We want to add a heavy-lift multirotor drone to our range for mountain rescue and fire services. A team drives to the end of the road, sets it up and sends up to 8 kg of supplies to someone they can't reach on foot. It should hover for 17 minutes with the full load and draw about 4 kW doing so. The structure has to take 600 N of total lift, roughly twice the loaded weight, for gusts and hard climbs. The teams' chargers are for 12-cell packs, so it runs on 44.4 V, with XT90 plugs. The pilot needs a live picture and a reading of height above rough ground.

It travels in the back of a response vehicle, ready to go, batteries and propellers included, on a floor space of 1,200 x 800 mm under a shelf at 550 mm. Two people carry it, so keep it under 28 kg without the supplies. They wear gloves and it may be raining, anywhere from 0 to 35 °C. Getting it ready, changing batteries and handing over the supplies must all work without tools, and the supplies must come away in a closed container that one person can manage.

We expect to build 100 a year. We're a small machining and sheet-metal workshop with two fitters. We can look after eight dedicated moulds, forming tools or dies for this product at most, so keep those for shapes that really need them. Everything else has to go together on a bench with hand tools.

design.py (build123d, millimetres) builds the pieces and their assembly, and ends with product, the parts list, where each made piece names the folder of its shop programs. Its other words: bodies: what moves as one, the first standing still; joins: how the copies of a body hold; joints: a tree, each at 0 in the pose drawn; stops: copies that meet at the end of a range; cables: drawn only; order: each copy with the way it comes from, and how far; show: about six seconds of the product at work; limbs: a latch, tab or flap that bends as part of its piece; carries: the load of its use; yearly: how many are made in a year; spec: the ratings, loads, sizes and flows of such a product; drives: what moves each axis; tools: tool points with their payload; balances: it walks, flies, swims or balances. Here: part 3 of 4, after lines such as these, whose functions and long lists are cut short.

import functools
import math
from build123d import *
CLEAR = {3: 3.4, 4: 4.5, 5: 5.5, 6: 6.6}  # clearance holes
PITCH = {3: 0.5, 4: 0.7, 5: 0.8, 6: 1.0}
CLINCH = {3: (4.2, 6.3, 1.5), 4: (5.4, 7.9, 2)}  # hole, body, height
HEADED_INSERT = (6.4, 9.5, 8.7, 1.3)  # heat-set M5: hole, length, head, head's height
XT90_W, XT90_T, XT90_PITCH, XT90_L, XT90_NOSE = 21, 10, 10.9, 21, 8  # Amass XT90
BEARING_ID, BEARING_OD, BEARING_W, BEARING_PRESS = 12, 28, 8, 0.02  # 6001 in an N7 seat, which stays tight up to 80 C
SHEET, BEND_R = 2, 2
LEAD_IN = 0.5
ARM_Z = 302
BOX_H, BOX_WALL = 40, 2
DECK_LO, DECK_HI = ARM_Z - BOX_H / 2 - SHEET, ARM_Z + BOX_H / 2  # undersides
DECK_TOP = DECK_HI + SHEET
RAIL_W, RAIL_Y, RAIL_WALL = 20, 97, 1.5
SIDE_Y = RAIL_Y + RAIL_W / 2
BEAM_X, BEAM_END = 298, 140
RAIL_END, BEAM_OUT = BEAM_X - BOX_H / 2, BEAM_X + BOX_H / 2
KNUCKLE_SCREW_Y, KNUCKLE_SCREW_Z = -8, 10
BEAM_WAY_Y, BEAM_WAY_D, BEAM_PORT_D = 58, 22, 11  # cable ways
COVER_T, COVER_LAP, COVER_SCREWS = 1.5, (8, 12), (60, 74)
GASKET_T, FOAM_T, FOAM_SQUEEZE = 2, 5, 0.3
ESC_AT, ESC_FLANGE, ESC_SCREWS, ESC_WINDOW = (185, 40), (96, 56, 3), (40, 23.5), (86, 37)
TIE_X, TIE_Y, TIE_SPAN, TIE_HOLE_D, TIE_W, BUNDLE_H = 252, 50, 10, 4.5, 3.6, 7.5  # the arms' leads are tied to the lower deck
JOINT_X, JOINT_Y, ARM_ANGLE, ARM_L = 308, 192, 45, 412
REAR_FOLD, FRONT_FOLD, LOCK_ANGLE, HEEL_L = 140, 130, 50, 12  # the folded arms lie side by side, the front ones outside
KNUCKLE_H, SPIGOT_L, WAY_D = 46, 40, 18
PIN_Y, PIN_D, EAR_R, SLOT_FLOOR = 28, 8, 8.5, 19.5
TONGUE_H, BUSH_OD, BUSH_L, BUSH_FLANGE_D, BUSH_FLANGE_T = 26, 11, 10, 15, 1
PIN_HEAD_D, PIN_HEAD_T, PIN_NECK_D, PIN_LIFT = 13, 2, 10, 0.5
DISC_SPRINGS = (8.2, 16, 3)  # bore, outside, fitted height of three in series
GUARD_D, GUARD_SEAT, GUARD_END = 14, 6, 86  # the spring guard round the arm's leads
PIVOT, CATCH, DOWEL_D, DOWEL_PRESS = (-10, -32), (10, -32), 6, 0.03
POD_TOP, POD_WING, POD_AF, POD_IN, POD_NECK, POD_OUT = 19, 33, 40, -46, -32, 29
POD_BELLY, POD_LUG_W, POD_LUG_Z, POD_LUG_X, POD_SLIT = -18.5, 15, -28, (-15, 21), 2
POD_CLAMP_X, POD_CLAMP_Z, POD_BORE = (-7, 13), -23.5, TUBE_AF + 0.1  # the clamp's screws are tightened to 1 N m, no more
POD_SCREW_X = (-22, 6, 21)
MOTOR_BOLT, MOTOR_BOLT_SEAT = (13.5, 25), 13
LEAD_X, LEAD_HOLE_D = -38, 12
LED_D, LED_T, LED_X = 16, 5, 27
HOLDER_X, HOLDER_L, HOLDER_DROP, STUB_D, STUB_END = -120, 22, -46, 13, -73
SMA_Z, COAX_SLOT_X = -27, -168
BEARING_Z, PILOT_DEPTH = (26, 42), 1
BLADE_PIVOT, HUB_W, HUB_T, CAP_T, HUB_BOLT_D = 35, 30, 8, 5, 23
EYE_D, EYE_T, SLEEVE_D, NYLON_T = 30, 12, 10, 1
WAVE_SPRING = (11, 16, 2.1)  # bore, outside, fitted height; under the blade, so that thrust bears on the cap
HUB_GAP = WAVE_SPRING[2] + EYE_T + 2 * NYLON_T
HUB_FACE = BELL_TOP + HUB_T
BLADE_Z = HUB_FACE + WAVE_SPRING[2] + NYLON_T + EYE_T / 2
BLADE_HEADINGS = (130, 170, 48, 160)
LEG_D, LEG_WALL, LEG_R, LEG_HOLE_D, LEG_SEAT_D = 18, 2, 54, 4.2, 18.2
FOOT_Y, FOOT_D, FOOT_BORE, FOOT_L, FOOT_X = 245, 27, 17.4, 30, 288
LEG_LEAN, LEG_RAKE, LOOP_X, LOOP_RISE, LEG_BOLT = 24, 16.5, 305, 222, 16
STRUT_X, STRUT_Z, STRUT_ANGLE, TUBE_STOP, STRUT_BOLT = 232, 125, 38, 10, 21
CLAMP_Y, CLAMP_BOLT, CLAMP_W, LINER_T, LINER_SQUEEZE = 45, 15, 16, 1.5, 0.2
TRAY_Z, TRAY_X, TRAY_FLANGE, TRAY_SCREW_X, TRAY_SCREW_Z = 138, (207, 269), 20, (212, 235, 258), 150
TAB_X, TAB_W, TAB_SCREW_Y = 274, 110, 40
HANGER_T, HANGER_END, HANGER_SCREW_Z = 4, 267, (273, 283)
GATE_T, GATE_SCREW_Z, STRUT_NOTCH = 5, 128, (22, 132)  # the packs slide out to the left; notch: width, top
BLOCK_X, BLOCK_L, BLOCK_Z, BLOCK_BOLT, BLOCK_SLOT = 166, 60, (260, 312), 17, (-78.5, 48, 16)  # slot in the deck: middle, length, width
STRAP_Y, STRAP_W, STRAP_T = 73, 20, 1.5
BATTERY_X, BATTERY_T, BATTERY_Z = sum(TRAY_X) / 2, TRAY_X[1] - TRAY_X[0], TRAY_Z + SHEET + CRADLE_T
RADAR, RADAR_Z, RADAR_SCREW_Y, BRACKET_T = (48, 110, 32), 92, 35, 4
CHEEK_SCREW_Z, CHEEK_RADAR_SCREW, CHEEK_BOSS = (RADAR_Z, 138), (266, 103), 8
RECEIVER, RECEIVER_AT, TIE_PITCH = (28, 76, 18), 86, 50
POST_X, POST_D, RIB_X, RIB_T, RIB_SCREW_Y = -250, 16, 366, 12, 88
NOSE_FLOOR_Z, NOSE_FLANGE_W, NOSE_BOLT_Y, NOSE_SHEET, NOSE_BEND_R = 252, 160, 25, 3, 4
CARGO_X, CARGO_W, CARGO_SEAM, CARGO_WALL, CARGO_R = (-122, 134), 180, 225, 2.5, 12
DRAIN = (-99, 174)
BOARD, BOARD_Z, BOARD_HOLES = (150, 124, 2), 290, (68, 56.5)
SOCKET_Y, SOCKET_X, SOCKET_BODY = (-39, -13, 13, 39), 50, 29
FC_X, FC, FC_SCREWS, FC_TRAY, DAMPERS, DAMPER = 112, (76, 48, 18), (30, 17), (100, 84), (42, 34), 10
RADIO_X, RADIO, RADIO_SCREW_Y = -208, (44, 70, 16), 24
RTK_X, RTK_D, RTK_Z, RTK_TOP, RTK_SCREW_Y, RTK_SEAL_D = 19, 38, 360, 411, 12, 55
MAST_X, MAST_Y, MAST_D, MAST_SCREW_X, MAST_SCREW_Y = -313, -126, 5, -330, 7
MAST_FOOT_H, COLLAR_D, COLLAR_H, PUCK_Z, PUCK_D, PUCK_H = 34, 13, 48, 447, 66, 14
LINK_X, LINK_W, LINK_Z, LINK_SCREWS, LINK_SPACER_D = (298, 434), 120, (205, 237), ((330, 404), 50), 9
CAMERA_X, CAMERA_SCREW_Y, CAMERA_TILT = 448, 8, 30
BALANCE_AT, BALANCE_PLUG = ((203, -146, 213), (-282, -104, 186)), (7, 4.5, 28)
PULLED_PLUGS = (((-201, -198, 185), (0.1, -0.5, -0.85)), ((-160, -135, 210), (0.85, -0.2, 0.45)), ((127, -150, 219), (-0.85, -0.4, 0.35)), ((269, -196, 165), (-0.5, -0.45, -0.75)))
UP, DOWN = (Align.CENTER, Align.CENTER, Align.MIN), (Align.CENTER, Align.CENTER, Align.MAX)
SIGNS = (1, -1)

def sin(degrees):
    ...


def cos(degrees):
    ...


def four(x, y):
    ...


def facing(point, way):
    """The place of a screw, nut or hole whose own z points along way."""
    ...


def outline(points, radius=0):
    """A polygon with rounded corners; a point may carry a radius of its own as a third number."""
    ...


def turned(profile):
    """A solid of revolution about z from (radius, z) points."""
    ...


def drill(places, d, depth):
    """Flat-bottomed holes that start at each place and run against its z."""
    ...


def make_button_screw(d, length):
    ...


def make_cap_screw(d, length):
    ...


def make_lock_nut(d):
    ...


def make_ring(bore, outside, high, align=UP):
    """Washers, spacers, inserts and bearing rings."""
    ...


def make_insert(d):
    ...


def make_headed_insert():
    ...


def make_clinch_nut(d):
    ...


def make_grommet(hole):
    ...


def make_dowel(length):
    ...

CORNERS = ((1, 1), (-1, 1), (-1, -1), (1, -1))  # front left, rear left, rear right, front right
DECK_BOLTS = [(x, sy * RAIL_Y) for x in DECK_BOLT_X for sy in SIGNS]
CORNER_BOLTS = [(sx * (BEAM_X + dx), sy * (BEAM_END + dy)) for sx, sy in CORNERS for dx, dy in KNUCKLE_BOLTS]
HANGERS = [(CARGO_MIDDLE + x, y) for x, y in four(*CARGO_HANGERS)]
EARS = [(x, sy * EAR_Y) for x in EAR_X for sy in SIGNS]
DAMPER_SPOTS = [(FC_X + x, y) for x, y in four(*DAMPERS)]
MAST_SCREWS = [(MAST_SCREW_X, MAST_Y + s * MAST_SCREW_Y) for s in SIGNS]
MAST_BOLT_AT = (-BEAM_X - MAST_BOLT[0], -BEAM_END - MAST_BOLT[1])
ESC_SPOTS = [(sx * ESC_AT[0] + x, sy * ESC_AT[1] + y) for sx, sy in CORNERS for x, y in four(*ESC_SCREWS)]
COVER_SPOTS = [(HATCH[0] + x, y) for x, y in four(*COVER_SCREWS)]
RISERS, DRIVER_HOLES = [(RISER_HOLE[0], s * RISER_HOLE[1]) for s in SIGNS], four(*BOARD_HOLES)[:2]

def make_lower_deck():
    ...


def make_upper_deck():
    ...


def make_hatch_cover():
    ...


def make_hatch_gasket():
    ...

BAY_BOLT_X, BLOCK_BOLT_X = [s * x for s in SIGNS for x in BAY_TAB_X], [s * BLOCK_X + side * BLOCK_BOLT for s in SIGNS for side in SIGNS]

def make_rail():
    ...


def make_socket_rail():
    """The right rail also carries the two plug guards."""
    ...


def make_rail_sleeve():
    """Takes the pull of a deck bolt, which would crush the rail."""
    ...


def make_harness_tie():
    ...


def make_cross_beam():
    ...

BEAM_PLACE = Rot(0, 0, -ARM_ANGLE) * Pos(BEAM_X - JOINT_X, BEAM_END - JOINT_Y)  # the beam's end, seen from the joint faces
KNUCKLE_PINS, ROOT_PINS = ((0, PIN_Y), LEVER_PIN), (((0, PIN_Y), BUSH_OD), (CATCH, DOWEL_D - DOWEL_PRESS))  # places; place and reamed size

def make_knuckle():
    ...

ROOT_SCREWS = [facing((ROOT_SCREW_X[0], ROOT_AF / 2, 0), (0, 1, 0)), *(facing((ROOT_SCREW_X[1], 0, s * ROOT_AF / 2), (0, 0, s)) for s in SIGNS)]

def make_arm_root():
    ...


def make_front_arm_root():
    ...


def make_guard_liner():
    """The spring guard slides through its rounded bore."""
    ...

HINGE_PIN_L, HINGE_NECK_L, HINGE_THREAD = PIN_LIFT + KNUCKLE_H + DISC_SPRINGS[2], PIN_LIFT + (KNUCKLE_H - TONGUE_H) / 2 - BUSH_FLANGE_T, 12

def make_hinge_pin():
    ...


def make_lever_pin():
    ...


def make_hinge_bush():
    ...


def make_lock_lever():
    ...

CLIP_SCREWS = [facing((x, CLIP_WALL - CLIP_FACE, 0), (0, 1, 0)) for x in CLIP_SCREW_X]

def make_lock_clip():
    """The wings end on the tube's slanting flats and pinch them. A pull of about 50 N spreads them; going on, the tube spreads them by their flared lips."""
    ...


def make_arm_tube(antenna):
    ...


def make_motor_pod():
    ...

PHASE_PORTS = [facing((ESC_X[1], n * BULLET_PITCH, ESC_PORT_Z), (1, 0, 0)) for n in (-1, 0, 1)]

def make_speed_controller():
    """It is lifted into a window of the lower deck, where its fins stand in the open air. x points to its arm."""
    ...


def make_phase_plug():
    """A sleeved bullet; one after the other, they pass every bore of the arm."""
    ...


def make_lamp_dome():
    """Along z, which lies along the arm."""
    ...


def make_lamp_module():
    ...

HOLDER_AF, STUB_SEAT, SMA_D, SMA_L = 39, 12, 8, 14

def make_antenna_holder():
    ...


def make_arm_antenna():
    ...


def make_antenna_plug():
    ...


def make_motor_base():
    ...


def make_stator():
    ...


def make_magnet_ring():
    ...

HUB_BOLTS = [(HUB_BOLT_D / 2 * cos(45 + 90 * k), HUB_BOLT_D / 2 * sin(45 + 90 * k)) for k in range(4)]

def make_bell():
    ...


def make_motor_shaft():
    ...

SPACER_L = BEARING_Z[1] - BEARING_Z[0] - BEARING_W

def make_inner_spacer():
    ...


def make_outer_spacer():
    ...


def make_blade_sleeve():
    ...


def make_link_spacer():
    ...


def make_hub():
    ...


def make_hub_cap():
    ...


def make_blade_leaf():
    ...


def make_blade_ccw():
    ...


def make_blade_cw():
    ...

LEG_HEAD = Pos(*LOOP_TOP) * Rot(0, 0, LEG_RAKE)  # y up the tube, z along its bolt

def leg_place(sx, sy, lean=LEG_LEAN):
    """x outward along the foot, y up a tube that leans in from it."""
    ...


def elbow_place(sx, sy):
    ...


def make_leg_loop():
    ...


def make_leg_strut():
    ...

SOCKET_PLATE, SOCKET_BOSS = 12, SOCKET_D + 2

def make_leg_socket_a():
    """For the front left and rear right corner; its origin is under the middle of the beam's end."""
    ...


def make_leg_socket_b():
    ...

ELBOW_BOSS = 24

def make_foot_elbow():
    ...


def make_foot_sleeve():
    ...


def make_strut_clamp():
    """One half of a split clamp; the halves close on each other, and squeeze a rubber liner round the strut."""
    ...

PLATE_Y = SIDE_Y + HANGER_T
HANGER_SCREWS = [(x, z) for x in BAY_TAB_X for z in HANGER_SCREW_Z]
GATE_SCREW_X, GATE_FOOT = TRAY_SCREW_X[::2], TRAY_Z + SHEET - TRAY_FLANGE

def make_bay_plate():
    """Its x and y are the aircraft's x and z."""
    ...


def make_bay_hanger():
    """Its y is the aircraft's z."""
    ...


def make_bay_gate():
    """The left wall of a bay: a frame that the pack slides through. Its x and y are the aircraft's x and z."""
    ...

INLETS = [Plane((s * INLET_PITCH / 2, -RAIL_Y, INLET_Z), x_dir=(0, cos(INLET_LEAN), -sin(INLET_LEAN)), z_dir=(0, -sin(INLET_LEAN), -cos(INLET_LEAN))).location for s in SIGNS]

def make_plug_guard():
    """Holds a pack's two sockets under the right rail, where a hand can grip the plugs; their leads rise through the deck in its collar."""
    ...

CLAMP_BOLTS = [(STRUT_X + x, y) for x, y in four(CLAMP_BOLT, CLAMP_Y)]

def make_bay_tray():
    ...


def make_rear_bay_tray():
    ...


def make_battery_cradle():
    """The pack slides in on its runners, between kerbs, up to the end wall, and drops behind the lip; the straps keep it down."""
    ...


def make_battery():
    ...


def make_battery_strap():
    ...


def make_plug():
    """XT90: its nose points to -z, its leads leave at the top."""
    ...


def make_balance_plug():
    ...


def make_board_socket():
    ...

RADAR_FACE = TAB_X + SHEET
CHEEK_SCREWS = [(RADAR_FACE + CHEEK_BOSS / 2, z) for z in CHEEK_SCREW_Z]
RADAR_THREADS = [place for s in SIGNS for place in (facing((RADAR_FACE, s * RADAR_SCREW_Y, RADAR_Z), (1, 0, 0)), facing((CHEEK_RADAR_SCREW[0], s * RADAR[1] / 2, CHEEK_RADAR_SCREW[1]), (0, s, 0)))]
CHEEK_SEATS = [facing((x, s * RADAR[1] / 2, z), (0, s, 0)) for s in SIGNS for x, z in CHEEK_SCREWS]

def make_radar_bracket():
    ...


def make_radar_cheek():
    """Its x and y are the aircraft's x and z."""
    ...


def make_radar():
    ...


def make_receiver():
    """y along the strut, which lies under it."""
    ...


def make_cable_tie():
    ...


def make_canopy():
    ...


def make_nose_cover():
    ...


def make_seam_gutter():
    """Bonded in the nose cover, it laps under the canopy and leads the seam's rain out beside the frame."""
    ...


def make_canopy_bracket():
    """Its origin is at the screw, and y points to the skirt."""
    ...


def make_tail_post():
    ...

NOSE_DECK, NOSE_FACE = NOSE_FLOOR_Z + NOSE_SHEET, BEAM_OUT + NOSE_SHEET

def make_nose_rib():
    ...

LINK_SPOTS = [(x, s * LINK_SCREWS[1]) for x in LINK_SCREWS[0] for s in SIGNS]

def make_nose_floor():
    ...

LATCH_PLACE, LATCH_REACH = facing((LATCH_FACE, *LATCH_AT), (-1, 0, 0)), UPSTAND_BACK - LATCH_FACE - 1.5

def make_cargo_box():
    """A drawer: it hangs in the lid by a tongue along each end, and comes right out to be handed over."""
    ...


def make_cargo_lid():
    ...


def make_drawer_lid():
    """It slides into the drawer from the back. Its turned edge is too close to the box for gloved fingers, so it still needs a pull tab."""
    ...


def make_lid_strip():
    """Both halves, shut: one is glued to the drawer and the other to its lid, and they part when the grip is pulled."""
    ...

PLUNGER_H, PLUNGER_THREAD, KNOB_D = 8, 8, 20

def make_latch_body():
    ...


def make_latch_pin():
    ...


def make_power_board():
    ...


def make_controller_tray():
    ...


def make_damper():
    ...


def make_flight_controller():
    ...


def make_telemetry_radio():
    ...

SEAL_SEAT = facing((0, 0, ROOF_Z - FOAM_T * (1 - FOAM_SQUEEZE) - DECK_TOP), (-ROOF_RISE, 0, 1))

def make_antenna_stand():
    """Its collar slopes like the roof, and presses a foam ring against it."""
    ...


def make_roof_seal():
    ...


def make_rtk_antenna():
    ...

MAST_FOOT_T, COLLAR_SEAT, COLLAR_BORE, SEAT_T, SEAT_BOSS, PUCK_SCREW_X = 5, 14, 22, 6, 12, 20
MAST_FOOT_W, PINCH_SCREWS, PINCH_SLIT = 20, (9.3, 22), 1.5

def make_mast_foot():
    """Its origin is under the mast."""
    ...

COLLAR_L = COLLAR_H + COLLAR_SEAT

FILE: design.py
COLLAR_OUTSIDE = [(COLLAR_D / 2 - LEAD_IN, 0), (COLLAR_D / 2, LEAD_IN), (COLLAR_D / 2, COLLAR_L - 14), (COLLAR_D / 2 - 2.5, COLLAR_L)]


def make_mast_collar():
    with BuildPart() as collar:
        add(turned([(0, 0), *COLLAR_OUTSIDE, (0, COLLAR_L)]))
        drill([Pos(0, 0, COLLAR_L)], MAST_D + 0.1, COLLAR_BORE)
    return collar.part


COLLAR_Z = DECK_TOP + MAST_FOOT_H - COLLAR_SEAT
MAST_Z = COLLAR_Z + COLLAR_L - COLLAR_BORE


def make_mast():
    with BuildPart() as rod:
        Cylinder(MAST_D / 2, PUCK_Z - 3 - MAST_Z, align=UP)
    return rod.part


def make_puck_seat():
    with BuildPart() as seat:
        add(turned([(0, 0), (PUCK_D / 2 + 2, 0), (PUCK_D / 2 + 2, -SEAT_T, 2), (5.5, -SEAT_T, 1), (5, -SEAT_T - SEAT_BOSS), (MAST_D / 2 + 0.05, -SEAT_T - SEAT_BOSS), (MAST_D / 2 + 0.05, -3), (0, -3)]))
        drill([Pos(s * PUCK_SCREW_X, 0, 0) for s in SIGNS], CLEAR[3], SEAT_T)
    return seat.part


def make_gnss_puck():
    with BuildPart() as puck:
        add(turned([(0, 0), (PUCK_D / 2, 0), (PUCK_D / 2 - 2, PUCK_H - 2, 8), (10, PUCK_H, 60), (0, PUCK_H)]))
        drill([facing((s * PUCK_SCREW_X, 0, 0), (0, 0, -1)) for s in SIGNS], 3, 6)
    return puck.part


def make_data_link():
    (back, front), (low, high) = LINK_X, LINK_Z
    with BuildPart() as link:
        with BuildSketch(Plane.XZ):
            add(outline([(back, low), (front - 25, low), (front, low + 9), (front - 8, high), (back, high)], 2))
        extrude(amount=LINK_W / 2, both=True)
        with Locations(*[(x, s * LINK_W / 2, (low + high) / 2) for x in (back + 16, LINK_SCREWS[0][1]) for s in SIGNS]):
            Box(10, 3, high - low)
        with Locations(*[(back + 60, y, low) for y in range(-48, 49, 8)]):
            Box(96, 4, 6, mode=Mode.SUBTRACT)
        drill([Pos(x, y, high) for x, y in LINK_SPOTS], 4, 10)
    return link.part


def make_camera():
    with BuildPart() as camera:
        Box(12, 26, 9, align=DOWN)
        with Locations(Pos(0, 0, -13) * Rot(0, 90 + CAMERA_TILT, 0)):
            Box(19, 22, 16)
            Cylinder(6, 14, align=UP)
        drill([Pos(0, s * CAMERA_SCREW_Y, 0) for s in SIGNS], 3, 6)
    return camera.part


# ================================================================ Places

ARM_NAMES = ("front left", "rear left", "rear right", "front right")
FRONT_ARMS, REAR_ARMS, CW_ARMS, CCW_ARMS = (0, 3), (1, 2), (0, 2), (1, 3)
OUTWARD = [Vector(sx * cos(ARM_ANGLE), sy * sin(ARM_ANGLE), 0) for sx, sy in CORNERS]
# two of the four hinges are the same pieces turned over
HINGES = [Plane((sx * JOINT_X, sy * JOINT_Y, ARM_Z), x_dir=way, z_dir=(0, 0, sx * sy)).location for (sx, sy), way in zip(CORNERS, OUTWARD)]
PODS = [Plane(hinge.position + way * ARM_L, x_dir=way, z_dir=(0, 0, 1)).location for hinge, way in zip(HINGES, OUTWARD)]
ROTORS = [Pos(pod.position) * Rot(0, 0, heading - 90) for pod, heading in zip(PODS, BLADE_HEADINGS)]
PIVOTS = [rotor * Pos(s * BLADE_PIVOT, 0) for rotor in ROTORS for s in SIGNS]
PINS, LEVER_PINS = ([hinge * Pos(*spot, KNUCKLE_H / 2) for hinge in HINGES] for spot in KNUCKLE_PINS)
PIN_ENDS = [at * Pos(0, 0, z) * Rot(180, 0, 0) for places, z in ((PINS, PIN_LIFT - HINGE_PIN_L), (LEVER_PINS, -KNUCKLE_H)) for at in places]
FOLDS = [FRONT_FOLD if k in FRONT_ARMS else REAR_FOLD for k in range(4)]
ENDS = [Rot(0, 0, 0), Rot(0, 0, 180)]  # front, rear
BAY_PLATES, BAY_GATES = ([Plane((0, y, 0), x_dir=(s, 0, 0), z_dir=(0, -s, 0)).location for s in SIGNS] for y in (-PLATE_Y - SHEET / 2, SIDE_Y + GATE_T / 2))
BAYS, BLOCKS = ([Pos(s * x, 0, 0) for s in SIGNS] for x in (BATTERY_X, BLOCK_X))
CONTROLLERS = [Pos(sx * ESC_AT[0], sy * ESC_AT[1], DECK_LO) * Rot(0, 0, 90 - 90 * sx) for sx, sy in CORNERS]
LEG_HEADS = [leg_place(*corner) * LEG_HEAD * Pos(0, -LEG_BOLT) * Rot(0, 90 + 90 * corner[0] * corner[1], 0) for corner in CORNERS]  # z outward
ELBOW_BOLTS = [elbow_place(*corner) * facing((0, STRUT_BOLT, 0), (-1, 0, 0)) for corner in CORNERS]
SIDE_BOLTS = [(facing((x, s * SIDE_Y, ARM_Z), (0, s, 0)), held) for s, held, places in ((1, GATE_T, BAY_BOLT_X), (-1, HANGER_T, BAY_BOLT_X + BLOCK_BOLT_X)) for x in places]  # on the rail's face; thickness held
TRAY_SCREWS = [facing((s * x, -PLATE_Y - SHEET, TRAY_SCREW_Z), (0, -1, 0)) for s in SIGNS for x in TRAY_SCREW_X]
GATE_SCREWS = [facing((s * x, SIDE_Y + GATE_T, GATE_SCREW_Z), (0, 1, 0)) for s in SIGNS for x in GATE_SCREW_X]
PINCH_BOLTS = [facing((MAST_X + s * PINCH_SCREWS[0], MAST_Y - MAST_FOOT_W / 2, DECK_TOP + PINCH_SCREWS[1]), (0, -1, 0)) for s in SIGNS]
BOARD_PORTS = [end * Plane((SOCKET_X + SOCKET_BODY - 4, y, BOARD_Z + BOARD[2] + XT90_T / 2), x_dir=(0, 0, -1), z_dir=(1, 0, 0)).location for end in ENDS for y in SOCKET_Y]
BATTERY_SOCKETS = [block * inlet for block, s in zip(BLOCKS, SIGNS) for inlet in INLETS[::s]]  # of each pair, the outer one first
LOOSE_PLUGS = [Plane(at, x_dir=Vector(way).cross(Vector(0, 1, 0)).cross(Vector(way)), z_dir=-Vector(way)).location * Pos(0, 0, -XT90_L / 3) for at, way in PULLED_PLUGS]
RECEIVER_PLACE = elbow_place(1, -1) * Pos(0, RECEIVER_AT)
BEAM_GROMMETS = [facing((sx * RAIL_END, sy * BEAM_WAY_Y, ARM_Z), (-sx, 0, 0)) for sx, sy in CORNERS] + [facing((NOSE_FACE, s * BEAM_WAY_Y, ARM_Z), (1, 0, 0)) for s in SIGNS] + [Pos(x, y, DECK_TOP) for x, y in DRIVER_HOLES]
PORT_GROMMETS = [facing((RAIL_END, 0, ARM_Z), (-1, 0, 0)), facing((NOSE_FACE, 0, ARM_Z), (1, 0, 0)), *(facing((x, y, DECK_LO), (0, 0, -1)) for x, y in RISERS)]
FC_Z, COVER_Z = DECK_TOP + DAMPER + SHEET, DECK_TOP + GASKET_T * (1 - FOAM_SQUEEZE)
OVER = Rot(180, 0, 0)
BELOW = (0, 0, -1)

if __name__ == "__main__":
    assembly = Compound(children=[
        Pos(0, 0, DECK_LO) * make_lower_deck(),  # Lower deck-1
        Pos(0, 0, DECK_HI) * make_upper_deck(),  # Upper deck-1
        Pos(0, RAIL_Y, ARM_Z) * make_rail(),  # Rail-1
        Pos(0, -RAIL_Y, ARM_Z) * OVER * make_socket_rail(),  # Socket rail-1
        Pos(0, 0, DECK_TOP) * make_hatch_gasket(),  # Hatch gasket-1
        Pos(0, 0, COVER_Z) * make_hatch_cover(),  # Hatch cover-1
        *[Pos(x, y, COVER_Z + COVER_T) * make_button_screw(3, 8) for x, y in COVER_SPOTS],  # Cover screw
        *[facing((x, y, DECK_HI), BELOW) * make_clinch_nut(3) for x, y in COVER_SPOTS],  # Cover nut
        *[end * Pos(BEAM_X, 0, ARM_Z) * beam for beam in [make_cross_beam()] for end in ENDS],  # Cross beam
        *[at * make_grommet(BEAM_WAY_D) for at in BEAM_GROMMETS],  # Beam grommet
        *[at * make_grommet(BEAM_PORT_D) for at in PORT_GROMMETS],  # Port grommet
        *[Pos(x, y, DECK_LO + SHEET) * make_rail_sleeve() for x, y in DECK_BOLTS],  # Rail sleeve
        *[Pos(x, y, DECK_LO) * make_harness_tie() for x, y in four(TIE_X, TIE_Y)],  # Harness tie
        *[Pos(x, y, DECK_TOP) * make_cap_screw(4, 50) for x, y in DECK_BOLTS],  # Deck bolt
        *[facing((x, y, DECK_LO), BELOW) * make_lock_nut(4) for x, y in DECK_BOLTS],  # Deck nut
        *[Pos(x, y, DECK_TOP) * make_button_screw(5, 50) for x, y in CORNER_BOLTS],  # Corner bolt
        *[hinge * make_knuckle() for hinge in HINGES],  # Knuckle
        *[hinge * BEAM_PLACE * facing((-BOX_H / 2, KNUCKLE_SCREW_Y, s * KNUCKLE_SCREW_Z), (-1, 0, 0)) * make_button_screw(4, 8) for hinge in HINGES for s in SIGNS],  # Knuckle screw
        *[pin * Pos(0, 0, PIN_LIFT) * make_hinge_pin() for pin in PINS],  # Hinge pin
        *[pin * Pos(0, 0, -KNUCKLE_H) * OVER * make_ring(*DISC_SPRINGS) for pin in PINS],  # Disc springs
        *[at * make_ring(5.3, 10, 1) for at in PIN_ENDS],  # Hinge washer
        *[at * Pos(0, 0, 1) * make_button_screw(5, 10) for at in PIN_ENDS],  # Hinge screw
        *[pin * make_lever_pin() for pin in LEVER_PINS],  # Lever pin
        *[hinge * facing((0, 0, 0), (1, 0, 0)) * make_ring(GUARD_D, WAY_D, GUARD_SEAT, DOWN) for hinge in HINGES],  # Guard grommet
        *[hinge * facing((0, 0, 0), (1, 0, 0)) * make_guard_liner() for hinge in HINGES],  # Guard liner
        *[hinge * make_lock_lever() for hinge in HINGES],  # Lock lever
        *[hinge * make_lock_clip() for hinge in HINGES],  # Lock clip
        *[hinge * at * make_button_screw(3, 6) for hinge in HINGES for at in CLIP_SCREWS],  # Clip screw
        *[HINGES[k] * make_arm_root() for k in REAR_ARMS],  # Arm root
        *[HINGES[k] * make_front_arm_root() for k in FRONT_ARMS],  # Front arm root

        *[hinge * Pos(0, PIN_Y) * turn * Pos(0, 0, TONGUE_H / 2) * make_hinge_bush() for hinge in HINGES for turn in (Rot(0, 0, 0), OVER)],  # Hinge bush
        *[hinge * Pos(*CATCH, -TONGUE_H / 2) * make_dowel(TONGUE_H) for hinge in HINGES],  # Catch pin
        *[hinge * at * make_button_screw(3, 6) for hinge in HINGES for at in ROOT_SCREWS],  # Root screw
        *[PODS[k] * make_arm_tube(True) for k in FRONT_ARMS],  # Front arm tube
        *[PODS[k] * make_arm_tube(False) for k in REAR_ARMS],  # Rear arm tube
        *[PODS[k] * Pos(HOLDER_X, 0) * make_antenna_holder() for k in FRONT_ARMS],  # Antenna holder
        *[PODS[k] * Pos(HOLDER_X, 0) * make_arm_antenna() for k in FRONT_ARMS],  # Arm antenna
        *[PODS[k] * facing((HOLDER_X - 8, 0, SMA_Z), (-1, 0, 0)) * make_antenna_plug() for k in FRONT_ARMS],  # Antenna plug
        *[PODS[k] * facing((HOLDER_X, -HOLDER_AF / 2, 0), (0, -1, 0)) * make_cap_screw(3, 45) for k in FRONT_ARMS],  # Holder bolt
        *[PODS[k] * facing((HOLDER_X, HOLDER_AF / 2, 0), (0, 1, 0)) * make_lock_nut(3) for k in FRONT_ARMS],  # Holder nut
        *[pod * make_motor_pod() for pod in PODS],  # Motor pod
        *[pod * facing((x, POD_LUG_W / 2, POD_CLAMP_Z), (0, 1, 0)) * make_cap_screw(4, 14) for pod in PODS for x in POD_CLAMP_X],  # Pod clamp screw
        *[pod * facing((x, s * POD_AF / 2, 0), (0, s, 0)) * make_button_screw(3, 6) for pod in PODS for s in SIGNS for x in POD_SCREW_X[:2]],  # Pod screw
        *[pod * facing((POD_SCREW_X[2], s * POD_AF / 2, 0), (0, s, 0)) * make_button_screw(3, 12) for pod in PODS for s in SIGNS],  # Lamp screw
        *[pod * Pos(LEAD_X, 0, POD_TOP) * make_ring(LEAD_HOLE_D - 1.6, LEAD_HOLE_D, 5, DOWN) for pod in PODS],  # Lead grommet
        *[at * make_speed_controller() for at in CONTROLLERS],  # Speed controller
        *[at * port * make_phase_plug() for at in CONTROLLERS for port in PHASE_PORTS],  # Phase plug
        *[facing((x, y, DECK_LO - ESC_FLANGE[2]), BELOW) * make_button_screw(3, 8) for x, y in ESC_SPOTS],  # Flange screw
        *[Pos(x, y, DECK_LO + SHEET) * make_clinch_nut(3) for x, y in ESC_SPOTS],  # Flange nut
        *[pod * Rot(0, 90, 0) * make_lamp_dome() for pod in PODS],  # Lamp dome
        *[pod * Rot(0, 90, 0) * Pos(0, 0, LED_X) * make_lamp_module() for pod in PODS],  # Lamp
        *[pod * make_motor_base() for pod in PODS],  # Motor base
        *[pod * facing((x, y, MOTOR_BOLT_SEAT), BELOW) * make_cap_screw(4, 12) for pod in PODS for x, y in four(*MOTOR_BOLT)],  # Motor screw
        *[pod * make_stator() for pod in PODS],  # Stator
        *[pod * Pos(0, 0, z) * make_ring(17.6, BEARING_OD, BEARING_W) for pod in PODS for z in BEARING_Z],  # Bearing outer ring
        *[pod * Pos(0, 0, z - SPACER_L) * make_outer_spacer() for pod in PODS for z in BEARING_Z],  # Outer spacer
        *[rotor * Pos(0, 0, z) * make_ring(BEARING_ID, 17.1, BEARING_W) for rotor in ROTORS for z in BEARING_Z],  # Bearing inner ring
        *[rotor * Pos(0, 0, BEARING_Z[1] - SPACER_L) * make_inner_spacer() for rotor in ROTORS],  # Inner spacer
        *[rotor * make_motor_shaft() for rotor in ROTORS],  # Motor shaft
        *[rotor * Pos(0, 0, BEARING_Z[0]) * OVER * make_ring(6.4, 18, 1.6) for rotor in ROTORS],  # Shaft washer
        *[rotor * Pos(0, 0, BEARING_Z[0] - 1.6) * OVER * make_button_screw(6, 12) for rotor in ROTORS],  # Shaft screw
        *[rotor * make_bell() for rotor in ROTORS],  # Bell
        *[rotor * make_magnet_ring() for rotor in ROTORS],  # Magnet ring
        *[rotor * make_hub() for rotor in ROTORS],  # Hub
        *[rotor * Pos(x, y, HUB_FACE) * make_cap_screw(4, 18) for rotor in ROTORS for x, y in HUB_BOLTS],  # Hub screw
        *[rotor * Pos(0, 0, HUB_FACE + HUB_GAP) * make_hub_cap() for rotor in ROTORS],  # Hub cap
        *[pivot * Pos(0, 0, HUB_FACE) * make_blade_sleeve() for pivot in PIVOTS],  # Blade sleeve
        *[pivot * Pos(0, 0, z) * make_ring(10.2, 24, NYLON_T) for pivot in PIVOTS for z in (HUB_FACE + WAVE_SPRING[2], BLADE_Z + EYE_T / 2)],  # Blade washer
        *[pivot * Pos(0, 0, HUB_FACE) * make_ring(*WAVE_SPRING) for pivot in PIVOTS],  # Wave spring
        *[pivot * Pos(0, 0, HUB_FACE + HUB_GAP + CAP_T) * make_ring(6.4, 12, 1.6) for pivot in PIVOTS],  # Cap washer
        *[pivot * Pos(0, 0, HUB_FACE + HUB_GAP + CAP_T + 1.6) * make_button_screw(6, 30) for pivot in PIVOTS],  # Blade screw
        *[PIVOTS[2 * k + i] * Pos(0, 0, BLADE_Z) * Rot(0, 0, 90) * make_blade_cw() for k in CW_ARMS for i in (0, 1)],  # Blade CW
        *[PIVOTS[2 * k + i] * Pos(0, 0, BLADE_Z) * Rot(0, 0, 90) * make_blade_ccw() for k in CCW_ARMS for i in (0, 1)],  # Blade CCW
        *[pivot * Pos(0, 0, BLADE_Z) * Rot(0, 0, 90) * make_blade_leaf() for pivot in PIVOTS],  # Blade leaf
        *[at * make_bay_plate() for at in BAY_PLATES],  # Bay plate
        *[Plane((x, -SIDE_Y, 0), x_dir=(1, 0, 0), z_dir=(0, -1, 0)).location * make_bay_hanger() for x in BAY_BOLT_X],  # Bay hanger
        *[facing((s * x, -PLATE_Y - SHEET, z), (0, -1, 0)) * make_button_screw(3, 5) for s in SIGNS for x, z in HANGER_SCREWS],  # Plate screw
        *[at * make_bay_gate() for at in BAY_GATES],  # Bay gate
        *[at * make_button_screw(3, 10) for at in GATE_SCREWS],  # Gate screw
        *[at * Pos(0, 0, -GATE_T - SHEET) * OVER * make_clinch_nut(3) for at in GATE_SCREWS],  # Gate nut
        *[at * make_plug_guard() for at in BLOCKS],  # Plug guard
        *[at * make_board_socket() for at in BATTERY_SOCKETS],  # Battery socket
        *[at * Pos(0, 0, held) * make_button_screw(4, 16) for at, held in SIDE_BOLTS],  # Side bolt
        *[at * Pos(0, 0, -RAIL_WALL) * OVER * make_lock_nut(4) for at, _ in SIDE_BOLTS],  # Side nut
        Pos(0, 0, TRAY_Z) * make_bay_tray(),  # Bay tray-1
        ENDS[1] * Pos(0, 0, TRAY_Z) * make_rear_bay_tray(),  # Rear bay tray-1
        *[at * make_button_screw(3, 6) for at in TRAY_SCREWS],  # Tray screw
        *[at * Pos(0, 0, -2 * SHEET) * OVER * make_clinch_nut(3) for at in TRAY_SCREWS],  # Tray nut
        *[end * Pos(x, y, TRAY_Z + SHEET) * make_clinch_nut(4) for end in ENDS for x, y in CLAMP_BOLTS],  # Clamp nut
        *[end * facing((x, y, 2 * STRUT_Z - TRAY_Z), BELOW) * make_button_screw(4, 30) for end in ENDS for x, y in CLAMP_BOLTS],  # Clamp bolt
        *[end * Pos(STRUT_X, s * CLAMP_Y, STRUT_Z) * turn * make_strut_clamp() for end in ENDS for turn in (Rot(0, 0, 0), OVER) for s in SIGNS],  # Strut clamp
        *[end * facing((STRUT_X, s * CLAMP_Y - CLAMP_W / 2, STRUT_Z), (0, 1, 0)) * make_ring(LEG_D, LEG_D + 2 * LINER_T, CLAMP_W) for end in ENDS for s in SIGNS],  # Clamp liner
        *[end * Pos(STRUT_X, 0) * make_leg_strut() for end in ENDS],  # Leg strut
        *[leg_place(*corner) * make_leg_loop() for corner in CORNERS],  # Leg loop
        *[elbow_place(*corner) * make_foot_elbow() for corner in CORNERS],  # Foot elbow
        *[at * Pos(0, 0, ELBOW_BOSS / 2) * make_button_screw(4, 30) for at in ELBOW_BOLTS],  # Elbow bolt
        *[at * OVER * Pos(0, 0, ELBOW_BOSS / 2) * make_lock_nut(4) for at in ELBOW_BOLTS],  # Elbow nut
        *[leg_place(*corner) * facing((FOOT_X, 0, 0), (1, 0, 0)) * make_foot_sleeve() for corner in CORNERS],  # Foot sleeve
        *[end * Pos(BEAM_X, BEAM_END, DECK_LO) * make_leg_socket_a() for end in ENDS],  # Leg socket A
        *[end * Pos(BEAM_X, -BEAM_END, DECK_LO) * make_leg_socket_b() for end in ENDS],  # Leg socket B
        *[Pos(x, y, DECK_LO) * make_headed_insert() for x, y in CORNER_BOLTS],  # Socket insert
        *[at * Pos(0, 0, SOCKET_BOSS / 2) * make_button_screw(4, 40) for at in LEG_HEADS],  # Leg bolt
        *[at * OVER * Pos(0, 0, SOCKET_BOSS / 2) * make_lock_nut(4) for at in LEG_HEADS],  # Leg nut
        *[bay * Pos(0, 0, TRAY_Z + SHEET) * make_battery_cradle() for bay in BAYS],  # Battery cradle
        *[bay * Pos(0, 0, BATTERY_Z) * make_battery() for bay in BAYS],  # Battery
        *[end * Pos(0, s * STRAP_Y) * make_battery_strap() for end in ENDS for s in SIGNS],  # Battery strap
        *[at * make_plug() for at in LOOSE_PLUGS],  # Battery plug
        *[Pos(at) * make_balance_plug() for at in BALANCE_AT],  # Balance plug
        make_radar_bracket(),  # Radar bracket-1
        make_radar(),  # Radar altimeter-1
        *[Plane.XZ.offset(-s * (RADAR[1] + SHEET) / 2).location * make_radar_cheek() for s in SIGNS],  # Radar cheek
        *[at * make_insert(3) for at in CHEEK_SEATS],  # Cheek insert
        *[facing((x, s * (RADAR[1] / 2 + SHEET), z), (0, s, 0)) * make_button_screw(3, 6) for s in SIGNS for x, z in (*CHEEK_SCREWS, CHEEK_RADAR_SCREW)],  # Cheek screw
        *[facing((TAB_X, s * TAB_SCREW_Y, TRAY_SCREW_Z), (-1, 0, 0)) * make_clinch_nut(3) for s in SIGNS],  # Tab nut
        *[facing((RADAR_FACE + BRACKET_T, s * y, z), (1, 0, 0)) * make_button_screw(3, 8) for y, z in ((RADAR_SCREW_Y, RADAR_Z), (TAB_SCREW_Y, TRAY_SCREW_Z)) for s in SIGNS],  # Radar screw
        RECEIVER_PLACE * make_receiver(),  # Receiver-1
        *[RECEIVER_PLACE * Pos(0, s * TIE_PITCH / 2) * tie for tie in [make_cable_tie()] for s in SIGNS],  # Cable tie
        make_canopy(),  # Canopy-1
        *[Pos(x, y, DECK_TOP) * Rot(0, 0, 180 * (y < 0)) * make_canopy_bracket() for x, y in EARS],  # Canopy bracket
        make_tail_post(),  # Tail post-1
        *[facing((x, y, DECK_TOP), BELOW) * make_insert(4) for x, y in EARS + [(POST_X, 0)]],  # Canopy insert
        *[facing((x, y, DECK_HI), BELOW) * make_button_screw(4, 8) for x, y in EARS + [(POST_X, 0)]],  # Canopy screw
        make_nose_cover(),  # Nose cover-1
        make_nose_rib(),  # Nose rib-1
        make_seam_gutter(),  # Seam gutter-1
        *[facing((RIB_X, s * RIB_SCREW_Y, NOSE_DECK), BELOW) * make_insert(4) for s in SIGNS],  # Nose insert
        *[facing((RIB_X, s * RIB_SCREW_Y, NOSE_FLOOR_Z), BELOW) * make_button_screw(4, 8) for s in SIGNS],  # Nose screw
        Pos(0, 0, NOSE_FLOOR_Z) * make_nose_floor(),  # Nose floor-1
        *[facing((NOSE_FACE, s * NOSE_BOLT_Y, ARM_Z), (1, 0, 0)) * make_cap_screw(4, 12) for s in SIGNS],  # Nose bolt
        *[facing((BEAM_OUT - BOX_WALL, s * NOSE_BOLT_Y, ARM_Z), (-1, 0, 0)) * make_lock_nut(4) for s in SIGNS],  # Nose nut
        make_data_link(),  # Data link-1
        *[Pos(x, y, LINK_Z[1]) * make_link_spacer() for x, y in LINK_SPOTS],  # Link spacer
        *[Pos(x, y, NOSE_DECK) * make_button_screw(4, 25) for x, y in LINK_SPOTS],  # Link screw
        Pos(CAMERA_X, 0, NOSE_FLOOR_Z) * make_camera(),  # Camera-1
        *[Pos(CAMERA_X, s * CAMERA_SCREW_Y, NOSE_DECK) * make_button_screw(3, 8) for s in SIGNS],  # Camera screw
        make_cargo_lid(),  # Cargo lid-1
        make_cargo_box(),  # Cargo box-1
        make_drawer_lid(),  # Drawer lid-1
        make_lid_strip(),  # Lid strip-1
        *[Pos(x, y, DECK_LO + SHEET) * make_clinch_nut(4) for x, y in HANGERS],  # Hanger nut
        *[facing((x, y, DECK_LO - 6), BELOW) * make_button_screw(4, 12) for x, y in HANGERS],  # Hanger screw
        LATCH_PLACE * make_insert(8),  # Lid insert-1
        LATCH_PLACE * make_latch_body(),  # Latch body-1
        LATCH_PLACE * make_latch_pin(),  # Latch pin-1
        facing((DRAIN[0], -CARGO_W / 2, DRAIN[1]), (0, -1, 0)) * make_insert(5),  # Drain insert-1
        facing((DRAIN[0], -CARGO_W / 2, DRAIN[1]), (0, -1, 0)) * make_button_screw(5, 8),  # Drain screw-1
        Pos(0, 0, BOARD_Z) * make_power_board(),  # Power board-1
        *[Pos(x, y, DECK_LO) * make_ring(3, CLINCH[3][0], BOARD_Z - DECK_LO) for x, y in four(*BOARD_HOLES)],  # Standoff
        *[Pos(x, y, BOARD_Z + BOARD[2]) * make_button_screw(3, 8) for x, y in four(*BOARD_HOLES)],  # Board screw
        *[at * make_board_socket() for at in BOARD_PORTS],  # Board socket
        *[at * make_plug() for at in BOARD_PORTS],  # Board plug
        *[Pos(x, y, DECK_TOP) * make_damper() for x, y in DAMPER_SPOTS],  # Damper
        *[facing((x, y, z), (0, 0, s)) * make_button_screw(3, 6) for z, s in ((DECK_HI, -1), (FC_Z, 1)) for x, y in DAMPER_SPOTS],  # Damper screw
        Pos(FC_X, 0, FC_Z - SHEET) * make_controller_tray(),  # Controller tray-1
        Pos(FC_X, 0, FC_Z) * make_flight_controller(),  # Flight controller-1
        *[facing((FC_X + x, y, FC_Z - SHEET), BELOW) * make_button_screw(3, 6) for x, y in four(*FC_SCREWS)],  # Controller screw
        Pos(RADIO_X, 0, DECK_TOP) * make_telemetry_radio(),  # Telemetry radio-1
        *[facing((RADIO_X, s * RADIO_SCREW_Y, DECK_HI), BELOW) * make_button_screw(3, 6) for s in SIGNS],  # Radio screw
        Pos(RTK_X, 0, DECK_TOP) * make_antenna_stand(),  # Antenna stand-1
        Pos(RTK_X, 0, RTK_Z) * make_rtk_antenna(),  # RTK antenna-1
        Pos(RTK_X, 0, DECK_TOP) * SEAL_SEAT * make_roof_seal(),  # Roof seal-1
        *[facing((RTK_X, s * RTK_SCREW_Y, DECK_HI), BELOW) * make_cap_screw(3, 45) for s in SIGNS],  # Stand screw
        Pos(MAST_X, MAST_Y, DECK_TOP) * make_mast_foot(),  # Mast foot-1
        *[Pos(x, y, DECK_TOP + MAST_FOOT_T) * make_cap_screw(3, 12) for x, y in MAST_SCREWS],  # Mast screw
        Pos(*MAST_BOLT_AT, DECK_TOP + MAST_FOOT_T) * make_cap_screw(4, 18),  # Mast bolt-1
        *[facing((x, y, DECK_HI), BELOW) * make_lock_nut(3) for x, y in MAST_SCREWS],  # Mast nut
        *[at * make_button_screw(3, 25) for at in PINCH_BOLTS],  # Pinch screw
        *[at * OVER * Pos(0, 0, MAST_FOOT_W) * make_lock_nut(3) for at in PINCH_BOLTS],  # Pinch nut
        Pos(MAST_X, MAST_Y, COLLAR_Z) * make_mast_collar(),  # Mast collar-1
        Pos(MAST_X, MAST_Y, MAST_Z) * make_mast(),  # Mast-1
        Pos(MAST_X, MAST_Y, PUCK_Z) * make_puck_seat(),  # Puck seat-1
        Pos(MAST_X, MAST_Y, PUCK_Z) * make_gnss_puck(),  # GNSS puck-1
        *[facing((MAST_X + s * PUCK_SCREW_X, MAST_Y, PUCK_Z - SEAT_T), BELOW) * make_button_screw(3, 10) for s in SIGNS],  # Puck screw
    ])


# ================================================================ Product

ARMS = range(4)
UPWARD, AHEAD, ASTERN, LEFT, RIGHT = (0, 0, 1), (1, 0, 0), (-1, 0, 0), (0, 1, 0), (0, -1, 0)
PEAK_THRUST, PAYLOAD_KG = 150, 8  # N a rotor, which the frame is to bear; kg


def xyz(v):
    return [round(c, 3) for c in Vector(v)]


def spot(place, *point):
    return xyz((place * Pos(*point)).position)


def way(place, *direction):
    return xyz(((place * Pos(*direction)).position - place.position).normalized())


def copies(piece, first, last=None):
    return [f"{piece}-{n}" for n in range(first, (last or first) + 1)]


def share(piece, k, each=1):
    """The copies of a piece that belong to arm, end or pivot k."""
    return copies(piece, k * each + 1, (k + 1) * each)


def one(piece, k):
    return f"{piece}-{k + 1}"


def tube_of(k):
    return one("Front arm tube", FRONT_ARMS.index(k)) if k in FRONT_ARMS else one("Rear arm tube", REAR_ARMS.index(k))


def root_of(k):
    return one("Front arm root", FRONT_ARMS.index(k)) if k in FRONT_ARMS else one("Arm root", REAR_ARMS.index(k))


def blade_of(k, i):
    return one("Blade CW", 2 * CW_ARMS.index(k) + i) if k in CW_ARMS else one("Blade CCW", 2 * CCW_ARMS.index(k) + i)


def socket_of(k):
    return ("Leg socket A-1", "Leg socket B-2", "Leg socket A-2", "Leg socket B-1")[k]


def tapped(d, places, depth):
    return [{"male": False, "d": d, "pitch": PITCH[d], "from": spot(at, 0, 0, 0), "to": spot(at, 0, 0, -depth)} for at in places]


def made(name, material, finish, **more):
    return {name: {"folder": name.lower().replace(" ", "_"), "material": material, "finish": finish, **more}}


def unit(name, bought, material, finish, grams, **more):
    return {name: {"bought": bought, "material": material, "finish": finish, "grams": grams, **more}}


AL, AL_SHEET, BLACK, NYLON, GREY = "aluminium 6061-T6", "aluminium 5052-H32", "#1c1c1e anodised aluminium", "#1f1f21 plastic", "#a9a9b6 paint"
MOTOR_KIT, PLUG = "frameless outrunner motor 10220, 36 slots 42 poles, N42SH magnets, 0.2 mm laminations, 100 rpm/V, 44 V 60 A, with 12 AWG leads", "XT90 plug 90 A"
PLUNGER, RAILS, TRAYS = "stainless indexing plunger M8, pin 5, stroke 6, spring 8 to 20 N", ("Rail-1", "Socket rail-1"), ("Bay tray-1", "Rear bay tray-1")
# Screws that go into tapped metal, clinch nuts or inserts carry a polyamide locking patch (DIN 267-28); the sizes are named without it
STANDARD = {
    "ISO7380 M3x5": ("Plate screw",), "ISO7380 M3x6": ("Root screw", "Clip screw", "Pod screw", "Tray screw", "Cheek screw", "Damper screw", "Controller screw", "Radio screw"),
    "ISO7380 M3x8": ("Radar screw", "Board screw", "Camera screw", "Flange screw", "Cover screw"), "ISO7380 M3x10": ("Gate screw", "Puck screw"), "ISO7380 M3x12": ("Lamp screw",), "ISO7380 M3x25": ("Pinch screw",),
    "ISO7380 M4x8": ("Knuckle screw", "Canopy screw", "Nose screw"), "ISO7380 M4x12": ("Hanger screw",), "ISO7380 M4x16": ("Side bolt",), "ISO7380 M4x25": ("Link screw",),
    "ISO7380 M4x30": ("Clamp bolt", "Elbow bolt"), "ISO7380 M4x40": ("Leg bolt",), "ISO4762 M4x50": ("Deck bolt",), "ISO7380 M5x8": ("Drain screw",), "ISO7380 M5x10": ("Hinge screw",),
    "ISO7380 M5x50": ("Corner bolt",), "ISO7380 M6x12": ("Shaft screw",), "ISO7380 M6x30": ("Blade screw",), "ISO4762 M3x12": ("Mast screw",), "ISO4762 M3x45": ("Stand screw", "Holder bolt"),
    "ISO4762 M4x12": ("Motor screw", "Nose bolt"), "ISO4762 M4x14": ("Pod clamp screw",), "ISO4762 M4x18": ("Hub screw", "Mast bolt"),
    "ISO10511 M3": ("Holder nut", "Mast nut", "Pinch nut"), "ISO10511 M4": ("Deck nut", "Side nut", "Elbow nut", "Leg nut", "Nose nut"),
    "CLINCH M3": ("Tray nut", "Gate nut", "Tab nut", "Flange nut", "Cover nut"), "CLINCH M4": ("Clamp nut", "Hanger nut"), "STANDOFF M3x10": ("Standoff",),
    "INSERT M3x5": ("Cheek insert",), "INSERT M4x6": ("Canopy insert", "Nose insert"), "INSERT M5x7": ("Drain insert",), "INSERT M8x8": ("Lid insert",),
    "ISO7089 M5": ("Hinge washer",), "ISO7089 M6": ("Cap washer",), "ISO2338 6x26": ("Catch pin",),
    "BEARING 6001": ("Bearing inner ring", "Bearing outer ring")}

pieces = {
    **made("Lower deck", AL_SHEET, BLACK), **made("Upper deck", AL_SHEET, BLACK), **made("Rail", AL, BLACK), **made("Socket rail", AL, BLACK), **made("Rail sleeve", AL, "aluminium"), **made("Cross beam", AL, BLACK),
    **made("Knuckle", AL, BLACK), **made("Arm root", AL, BLACK), **made("Front arm root", AL, BLACK), **made("Hinge pin", "stainless steel 420", "stainless steel"), **made("Hinge bush", "phosphor bronze", "bronze"),
    **made("Lock lever", "aluminium 7075-T6", BLACK), **made("Lever pin", "stainless steel 303", "stainless steel"), **made("Lock clip", "PA12", "#f59a23 plastic", flexible=True),
    **made("Hatch cover", AL_SHEET, BLACK), **made("Hatch gasket", "foam", "black rubber"), **made("Roof seal", "foam", "black rubber"), **made("Seam gutter", "PA12", NYLON),
    **made("Motor pod", AL, BLACK), **made("Lamp dome", "PC", "clear"), **made("Antenna holder", "PA12", NYLON),
    **made("Motor base", AL, BLACK), **made("Bell", AL, BLACK), **made("Motor shaft", "stainless steel 303", "stainless steel"), **made("Inner spacer", "stainless steel 303", "stainless steel"), **made("Outer spacer", AL, "aluminium"),
    **made("Hub", AL, BLACK), **made("Hub cap", AL, BLACK), **made("Blade sleeve", "stainless steel 303", "stainless steel"), **made("Blade leaf", "stainless steel 304", "stainless steel"),
    **made("Blade CW", "PA6-GF30", "#2e3034 plastic"), **made("Blade CCW", "PA6-GF30", "#2e3034 plastic"),
    **made("Bay plate", AL_SHEET, BLACK), **made("Bay hanger", AL, BLACK), **made("Bay gate", AL, BLACK), **made("Radar cheek", AL_SHEET, BLACK),
    **made("Bay tray", AL_SHEET, BLACK), **made("Rear bay tray", AL_SHEET, BLACK), **made("Battery cradle", "PA12", NYLON), **made("Plug guard", "PA12", NYLON),
    **made("Leg loop", AL, BLACK), **made("Leg strut", AL, BLACK), **made("Strut clamp", "PA12", NYLON), **made("Foot elbow", "PA12", NYLON), **made("Foot sleeve", "rubber EPDM", "black rubber"),
    **made("Leg socket A", "PA12", NYLON), **made("Leg socket B", "PA12", NYLON), **made("Radar bracket", "PA12", NYLON),
    **made("Canopy", "ASA", GREY), **made("Nose cover", "ASA", GREY), **made("Canopy bracket", "PA12", NYLON), **made("Tail post", "PA12", NYLON), **made("Nose rib", "PA12", NYLON), **made("Nose floor", AL_SHEET, BLACK),
    **made("Link spacer", AL, "aluminium"), **made("Cargo lid", "PA12", "#47453f plastic"), **made("Cargo box", "PA12", "#47453f plastic"), **made("Drawer lid", AL_SHEET, BLACK),
    **unit("Lid strip", "self-adhesive hook-and-loop strip, cut to 160 x 6", "fabric", "black fabric", 2, flexible=True),
    **made("Power board", "FR4", "green"), **made("Controller tray", AL_SHEET, BLACK), **made("Antenna stand", "PA12", NYLON), **made("Mast foot", "PA12", NYLON), **made("Mast collar", AL, BLACK), **made("Puck seat", "PA12", NYLON),
    **unit("Front arm tube", "octagonal carbon fibre tube 32 x 1.5, cut and drilled, with antenna holes", "carbon fibre", "#1d1e21 plastic", 102),
    **unit("Rear arm tube", "octagonal carbon fibre tube 32 x 1.5, cut and drilled", "carbon fibre", "#1d1e21 plastic", 102),
    **unit("Mast", "carbon fibre rod 5 x 60", "carbon fibre", "#1d1e21 plastic", 2),
    **unit("Stator", MOTOR_KIT, "copper", "copper", 600), **unit("Magnet ring", MOTOR_KIT, "steel", "steel", 196),
    **unit("Speed controller", "potted brushless speed controller 12S 80 A on a finned aluminium flange, with CAN and PWM inputs, volt and current telemetry, and 12 V lamp output", "aluminium", BLACK, 140),
    **unit("Phase plug", "sleeved gold bullet plug 4 mm 70 A", "brass", "black rubber", 2),
    **unit("Disc springs", "three disc springs DIN 2093 A16 in series, 3.75 free, 1000 N at 3", "stainless steel", "stainless steel", 3),
    **unit("Guard grommet", "sleeve grommet 18 x 14 x 6", "rubber", "black rubber", 0.7), **unit("Guard liner", "nylon cable bushing 22 x 15 x 6", "PA6", NYLON, 1),
    **unit("Latch body", PLUNGER, "stainless steel", "stainless steel", 10, threads=[{"male": True, "d": 8, "pitch": 1.25, "from": [0, 0, 0], "to": [0, 0, -PLUNGER_THREAD]}]), **unit("Latch pin", PLUNGER, "stainless steel", NYLON, 8),
    **unit("Blade washer", "nylon thrust washer 10.2 x 24 x 1", "PA6", NYLON, 0.4),
    **unit("Lamp", "LED navigation lamp module 12 V 1 W", "aluminium", "white plastic", 4),
    **unit("Beam grommet", "push-in cable grommet for a 22 hole", "rubber", "black rubber", 1), **unit("Port grommet", "push-in cable grommet for an 11 hole", "rubber", "black rubber", 0.3),
    **unit("Clamp liner", "self-adhesive EPDM strip 16 x 1.5, wound once round", "rubber", "black rubber", 1.8),
    **unit("Lead grommet", "sleeve grommet 12 x 5", "rubber", "black rubber", 0.2),
    **unit("Wave spring", "crest-to-crest wave spring 16 x 11, 5.4 free, 90 N at 2.1", "stainless steel", "stainless steel", 0.6),
    **unit("Socket insert", "headed brass heat-set insert M5 x 9.5", "brass", "brass", 1.5, threads=tapped(5, [Pos(0, 0, 0)], HEADED_INSERT[1])),
    **unit("Shaft washer", "ISO 7093 large washer M6", "stainless steel", "stainless steel", 3),
    **unit("Arm antenna", "stub antenna 2.4 GHz", "ABS", NYLON, 9), **unit("Antenna plug", "SMA connector", "brass", "gold", 4),
    **unit("Battery", "semi-solid lithium-ion battery pack in a hard case with handle, 12S 44.4 V 16 Ah 10C, with 150 A fuse, protection board and thermistor", "aluminium", "#8c8a84 paint", 3500),
    **unit("Battery strap", "hook-and-loop battery strap 20 wide", "fabric", "black fabric", 9, flexible=True),
    **unit("Battery plug", PLUG + ", anti-spark", "PA6", "#f2c230 plastic", 9), **unit("Battery socket", "XT90 socket 90 A", "PA6", "#f2c230 plastic", 8), **unit("Board plug", PLUG, "PA6", "#f2c230 plastic", 8),
    **unit("Balance plug", "JST PH balance plug, 13 ways", "PA6", "white plastic", 1),
    **unit("Board socket", "XT90PW board socket 90 A", "PA6", "#f2c230 plastic", 10),
    **unit("Radar altimeter", "radar altimeter 24 GHz 12 V 2 W", "aluminium", "#a3a09a paint", 160, threads=tapped(3, RADAR_THREADS, 6)),
    **unit("Receiver", "control receiver 2.4 GHz 5 V 0.5 W", "ABS", NYLON, 30), **unit("Cable tie", "cable tie 3.6 wide", "PA6", NYLON, 1, flexible=True),
    **unit("Harness tie", "cable tie 3.6 wide, short", "PA6", NYLON, 0.5, flexible=True),
    **unit("Data link", "video and data link radio 12 V 15 W", "aluminium", BLACK, 480, threads=tapped(4, [Pos(x, y, LINK_Z[1]) for x, y in LINK_SPOTS], 10)),
    **unit("Camera", "pilot camera with bracket 12 V 1 W", "ABS", NYLON, 25, threads=tapped(3, [Pos(0, s * CAMERA_SCREW_Y, 0) for s in SIGNS], 6)),
    **unit("Flight controller", "flight controller 5 V 3 W with two supply inputs, two CAN buses, two IMUs, barometer and RTK receiver", "aluminium", "#55575c paint", 95, threads=tapped(3, [facing((x, y, 0), BELOW) for x, y in four(*FC_SCREWS)], 6)),
    **unit("Telemetry radio", "telemetry radio 900 MHz with built-in antenna 5 V 2 W", "aluminium", "#55575c paint", 60, threads=tapped(3, [facing((0, s * RADIO_SCREW_Y, 0), BELOW) for s in SIGNS], 6)),
    # Four mounts under 135 g ring at 26 Hz, well below the rotors' 48 to 68 Hz.
    **unit("Damper", "silicone gel vibration mount 10 x 10, 0.9 N/mm, M3 female both ends", "silicone", "grey rubber", 2, threads=tapped(3, [facing((0, 0, 0), BELOW), Pos(0, 0, DAMPER)], DAMPER / 2 - 0.3)),
    **unit("RTK antenna", "helical GNSS antenna", "ABS", NYLON, 40, threads=tapped(3, [facing((0, s * RTK_SCREW_Y, 0), BELOW) for s in SIGNS], 9)),
    **unit("GNSS puck", "GNSS receiver with compass 5 V 1 W", "ABS", "white plastic", 45, threads=tapped(3, [facing((s * PUCK_SCREW_X, 0, 0), BELOW) for s in SIGNS], 6)),
    **{name: {"bought": size} for size, group in STANDARD.items() for name in group}}
for name in ("Cap washer", "Elbow nut", "Leg nut"):
    pieces[name]["finish"] = "blackened steel"
for name in ("Root screw", "Pod screw", "Lamp screw", "Knuckle screw", "Side bolt", "Holder bolt", "Hinge screw", "Drain screw", "Radar screw", "Clip screw", "Plate screw", "Cheek screw", "Pinch screw"):
    pieces[name]["finish"] = "stainless steel"

bodies, joints, stops, drives, joins, limbs = {"frame": ["Lower deck-1"]}, [], [], [], [], []

# For folding, each rotor is turned until its blades point on along the arm.
BLADES_OUT = {f"{name} spin": round((-1 if k in CW_ARMS else 1) * ((math.degrees(math.atan2(OUTWARD[k].Y, OUTWARD[k].X)) - BLADE_HEADINGS[k] + 180) % 360 - 180)) for k, name in enumerate(ARM_NAMES)}
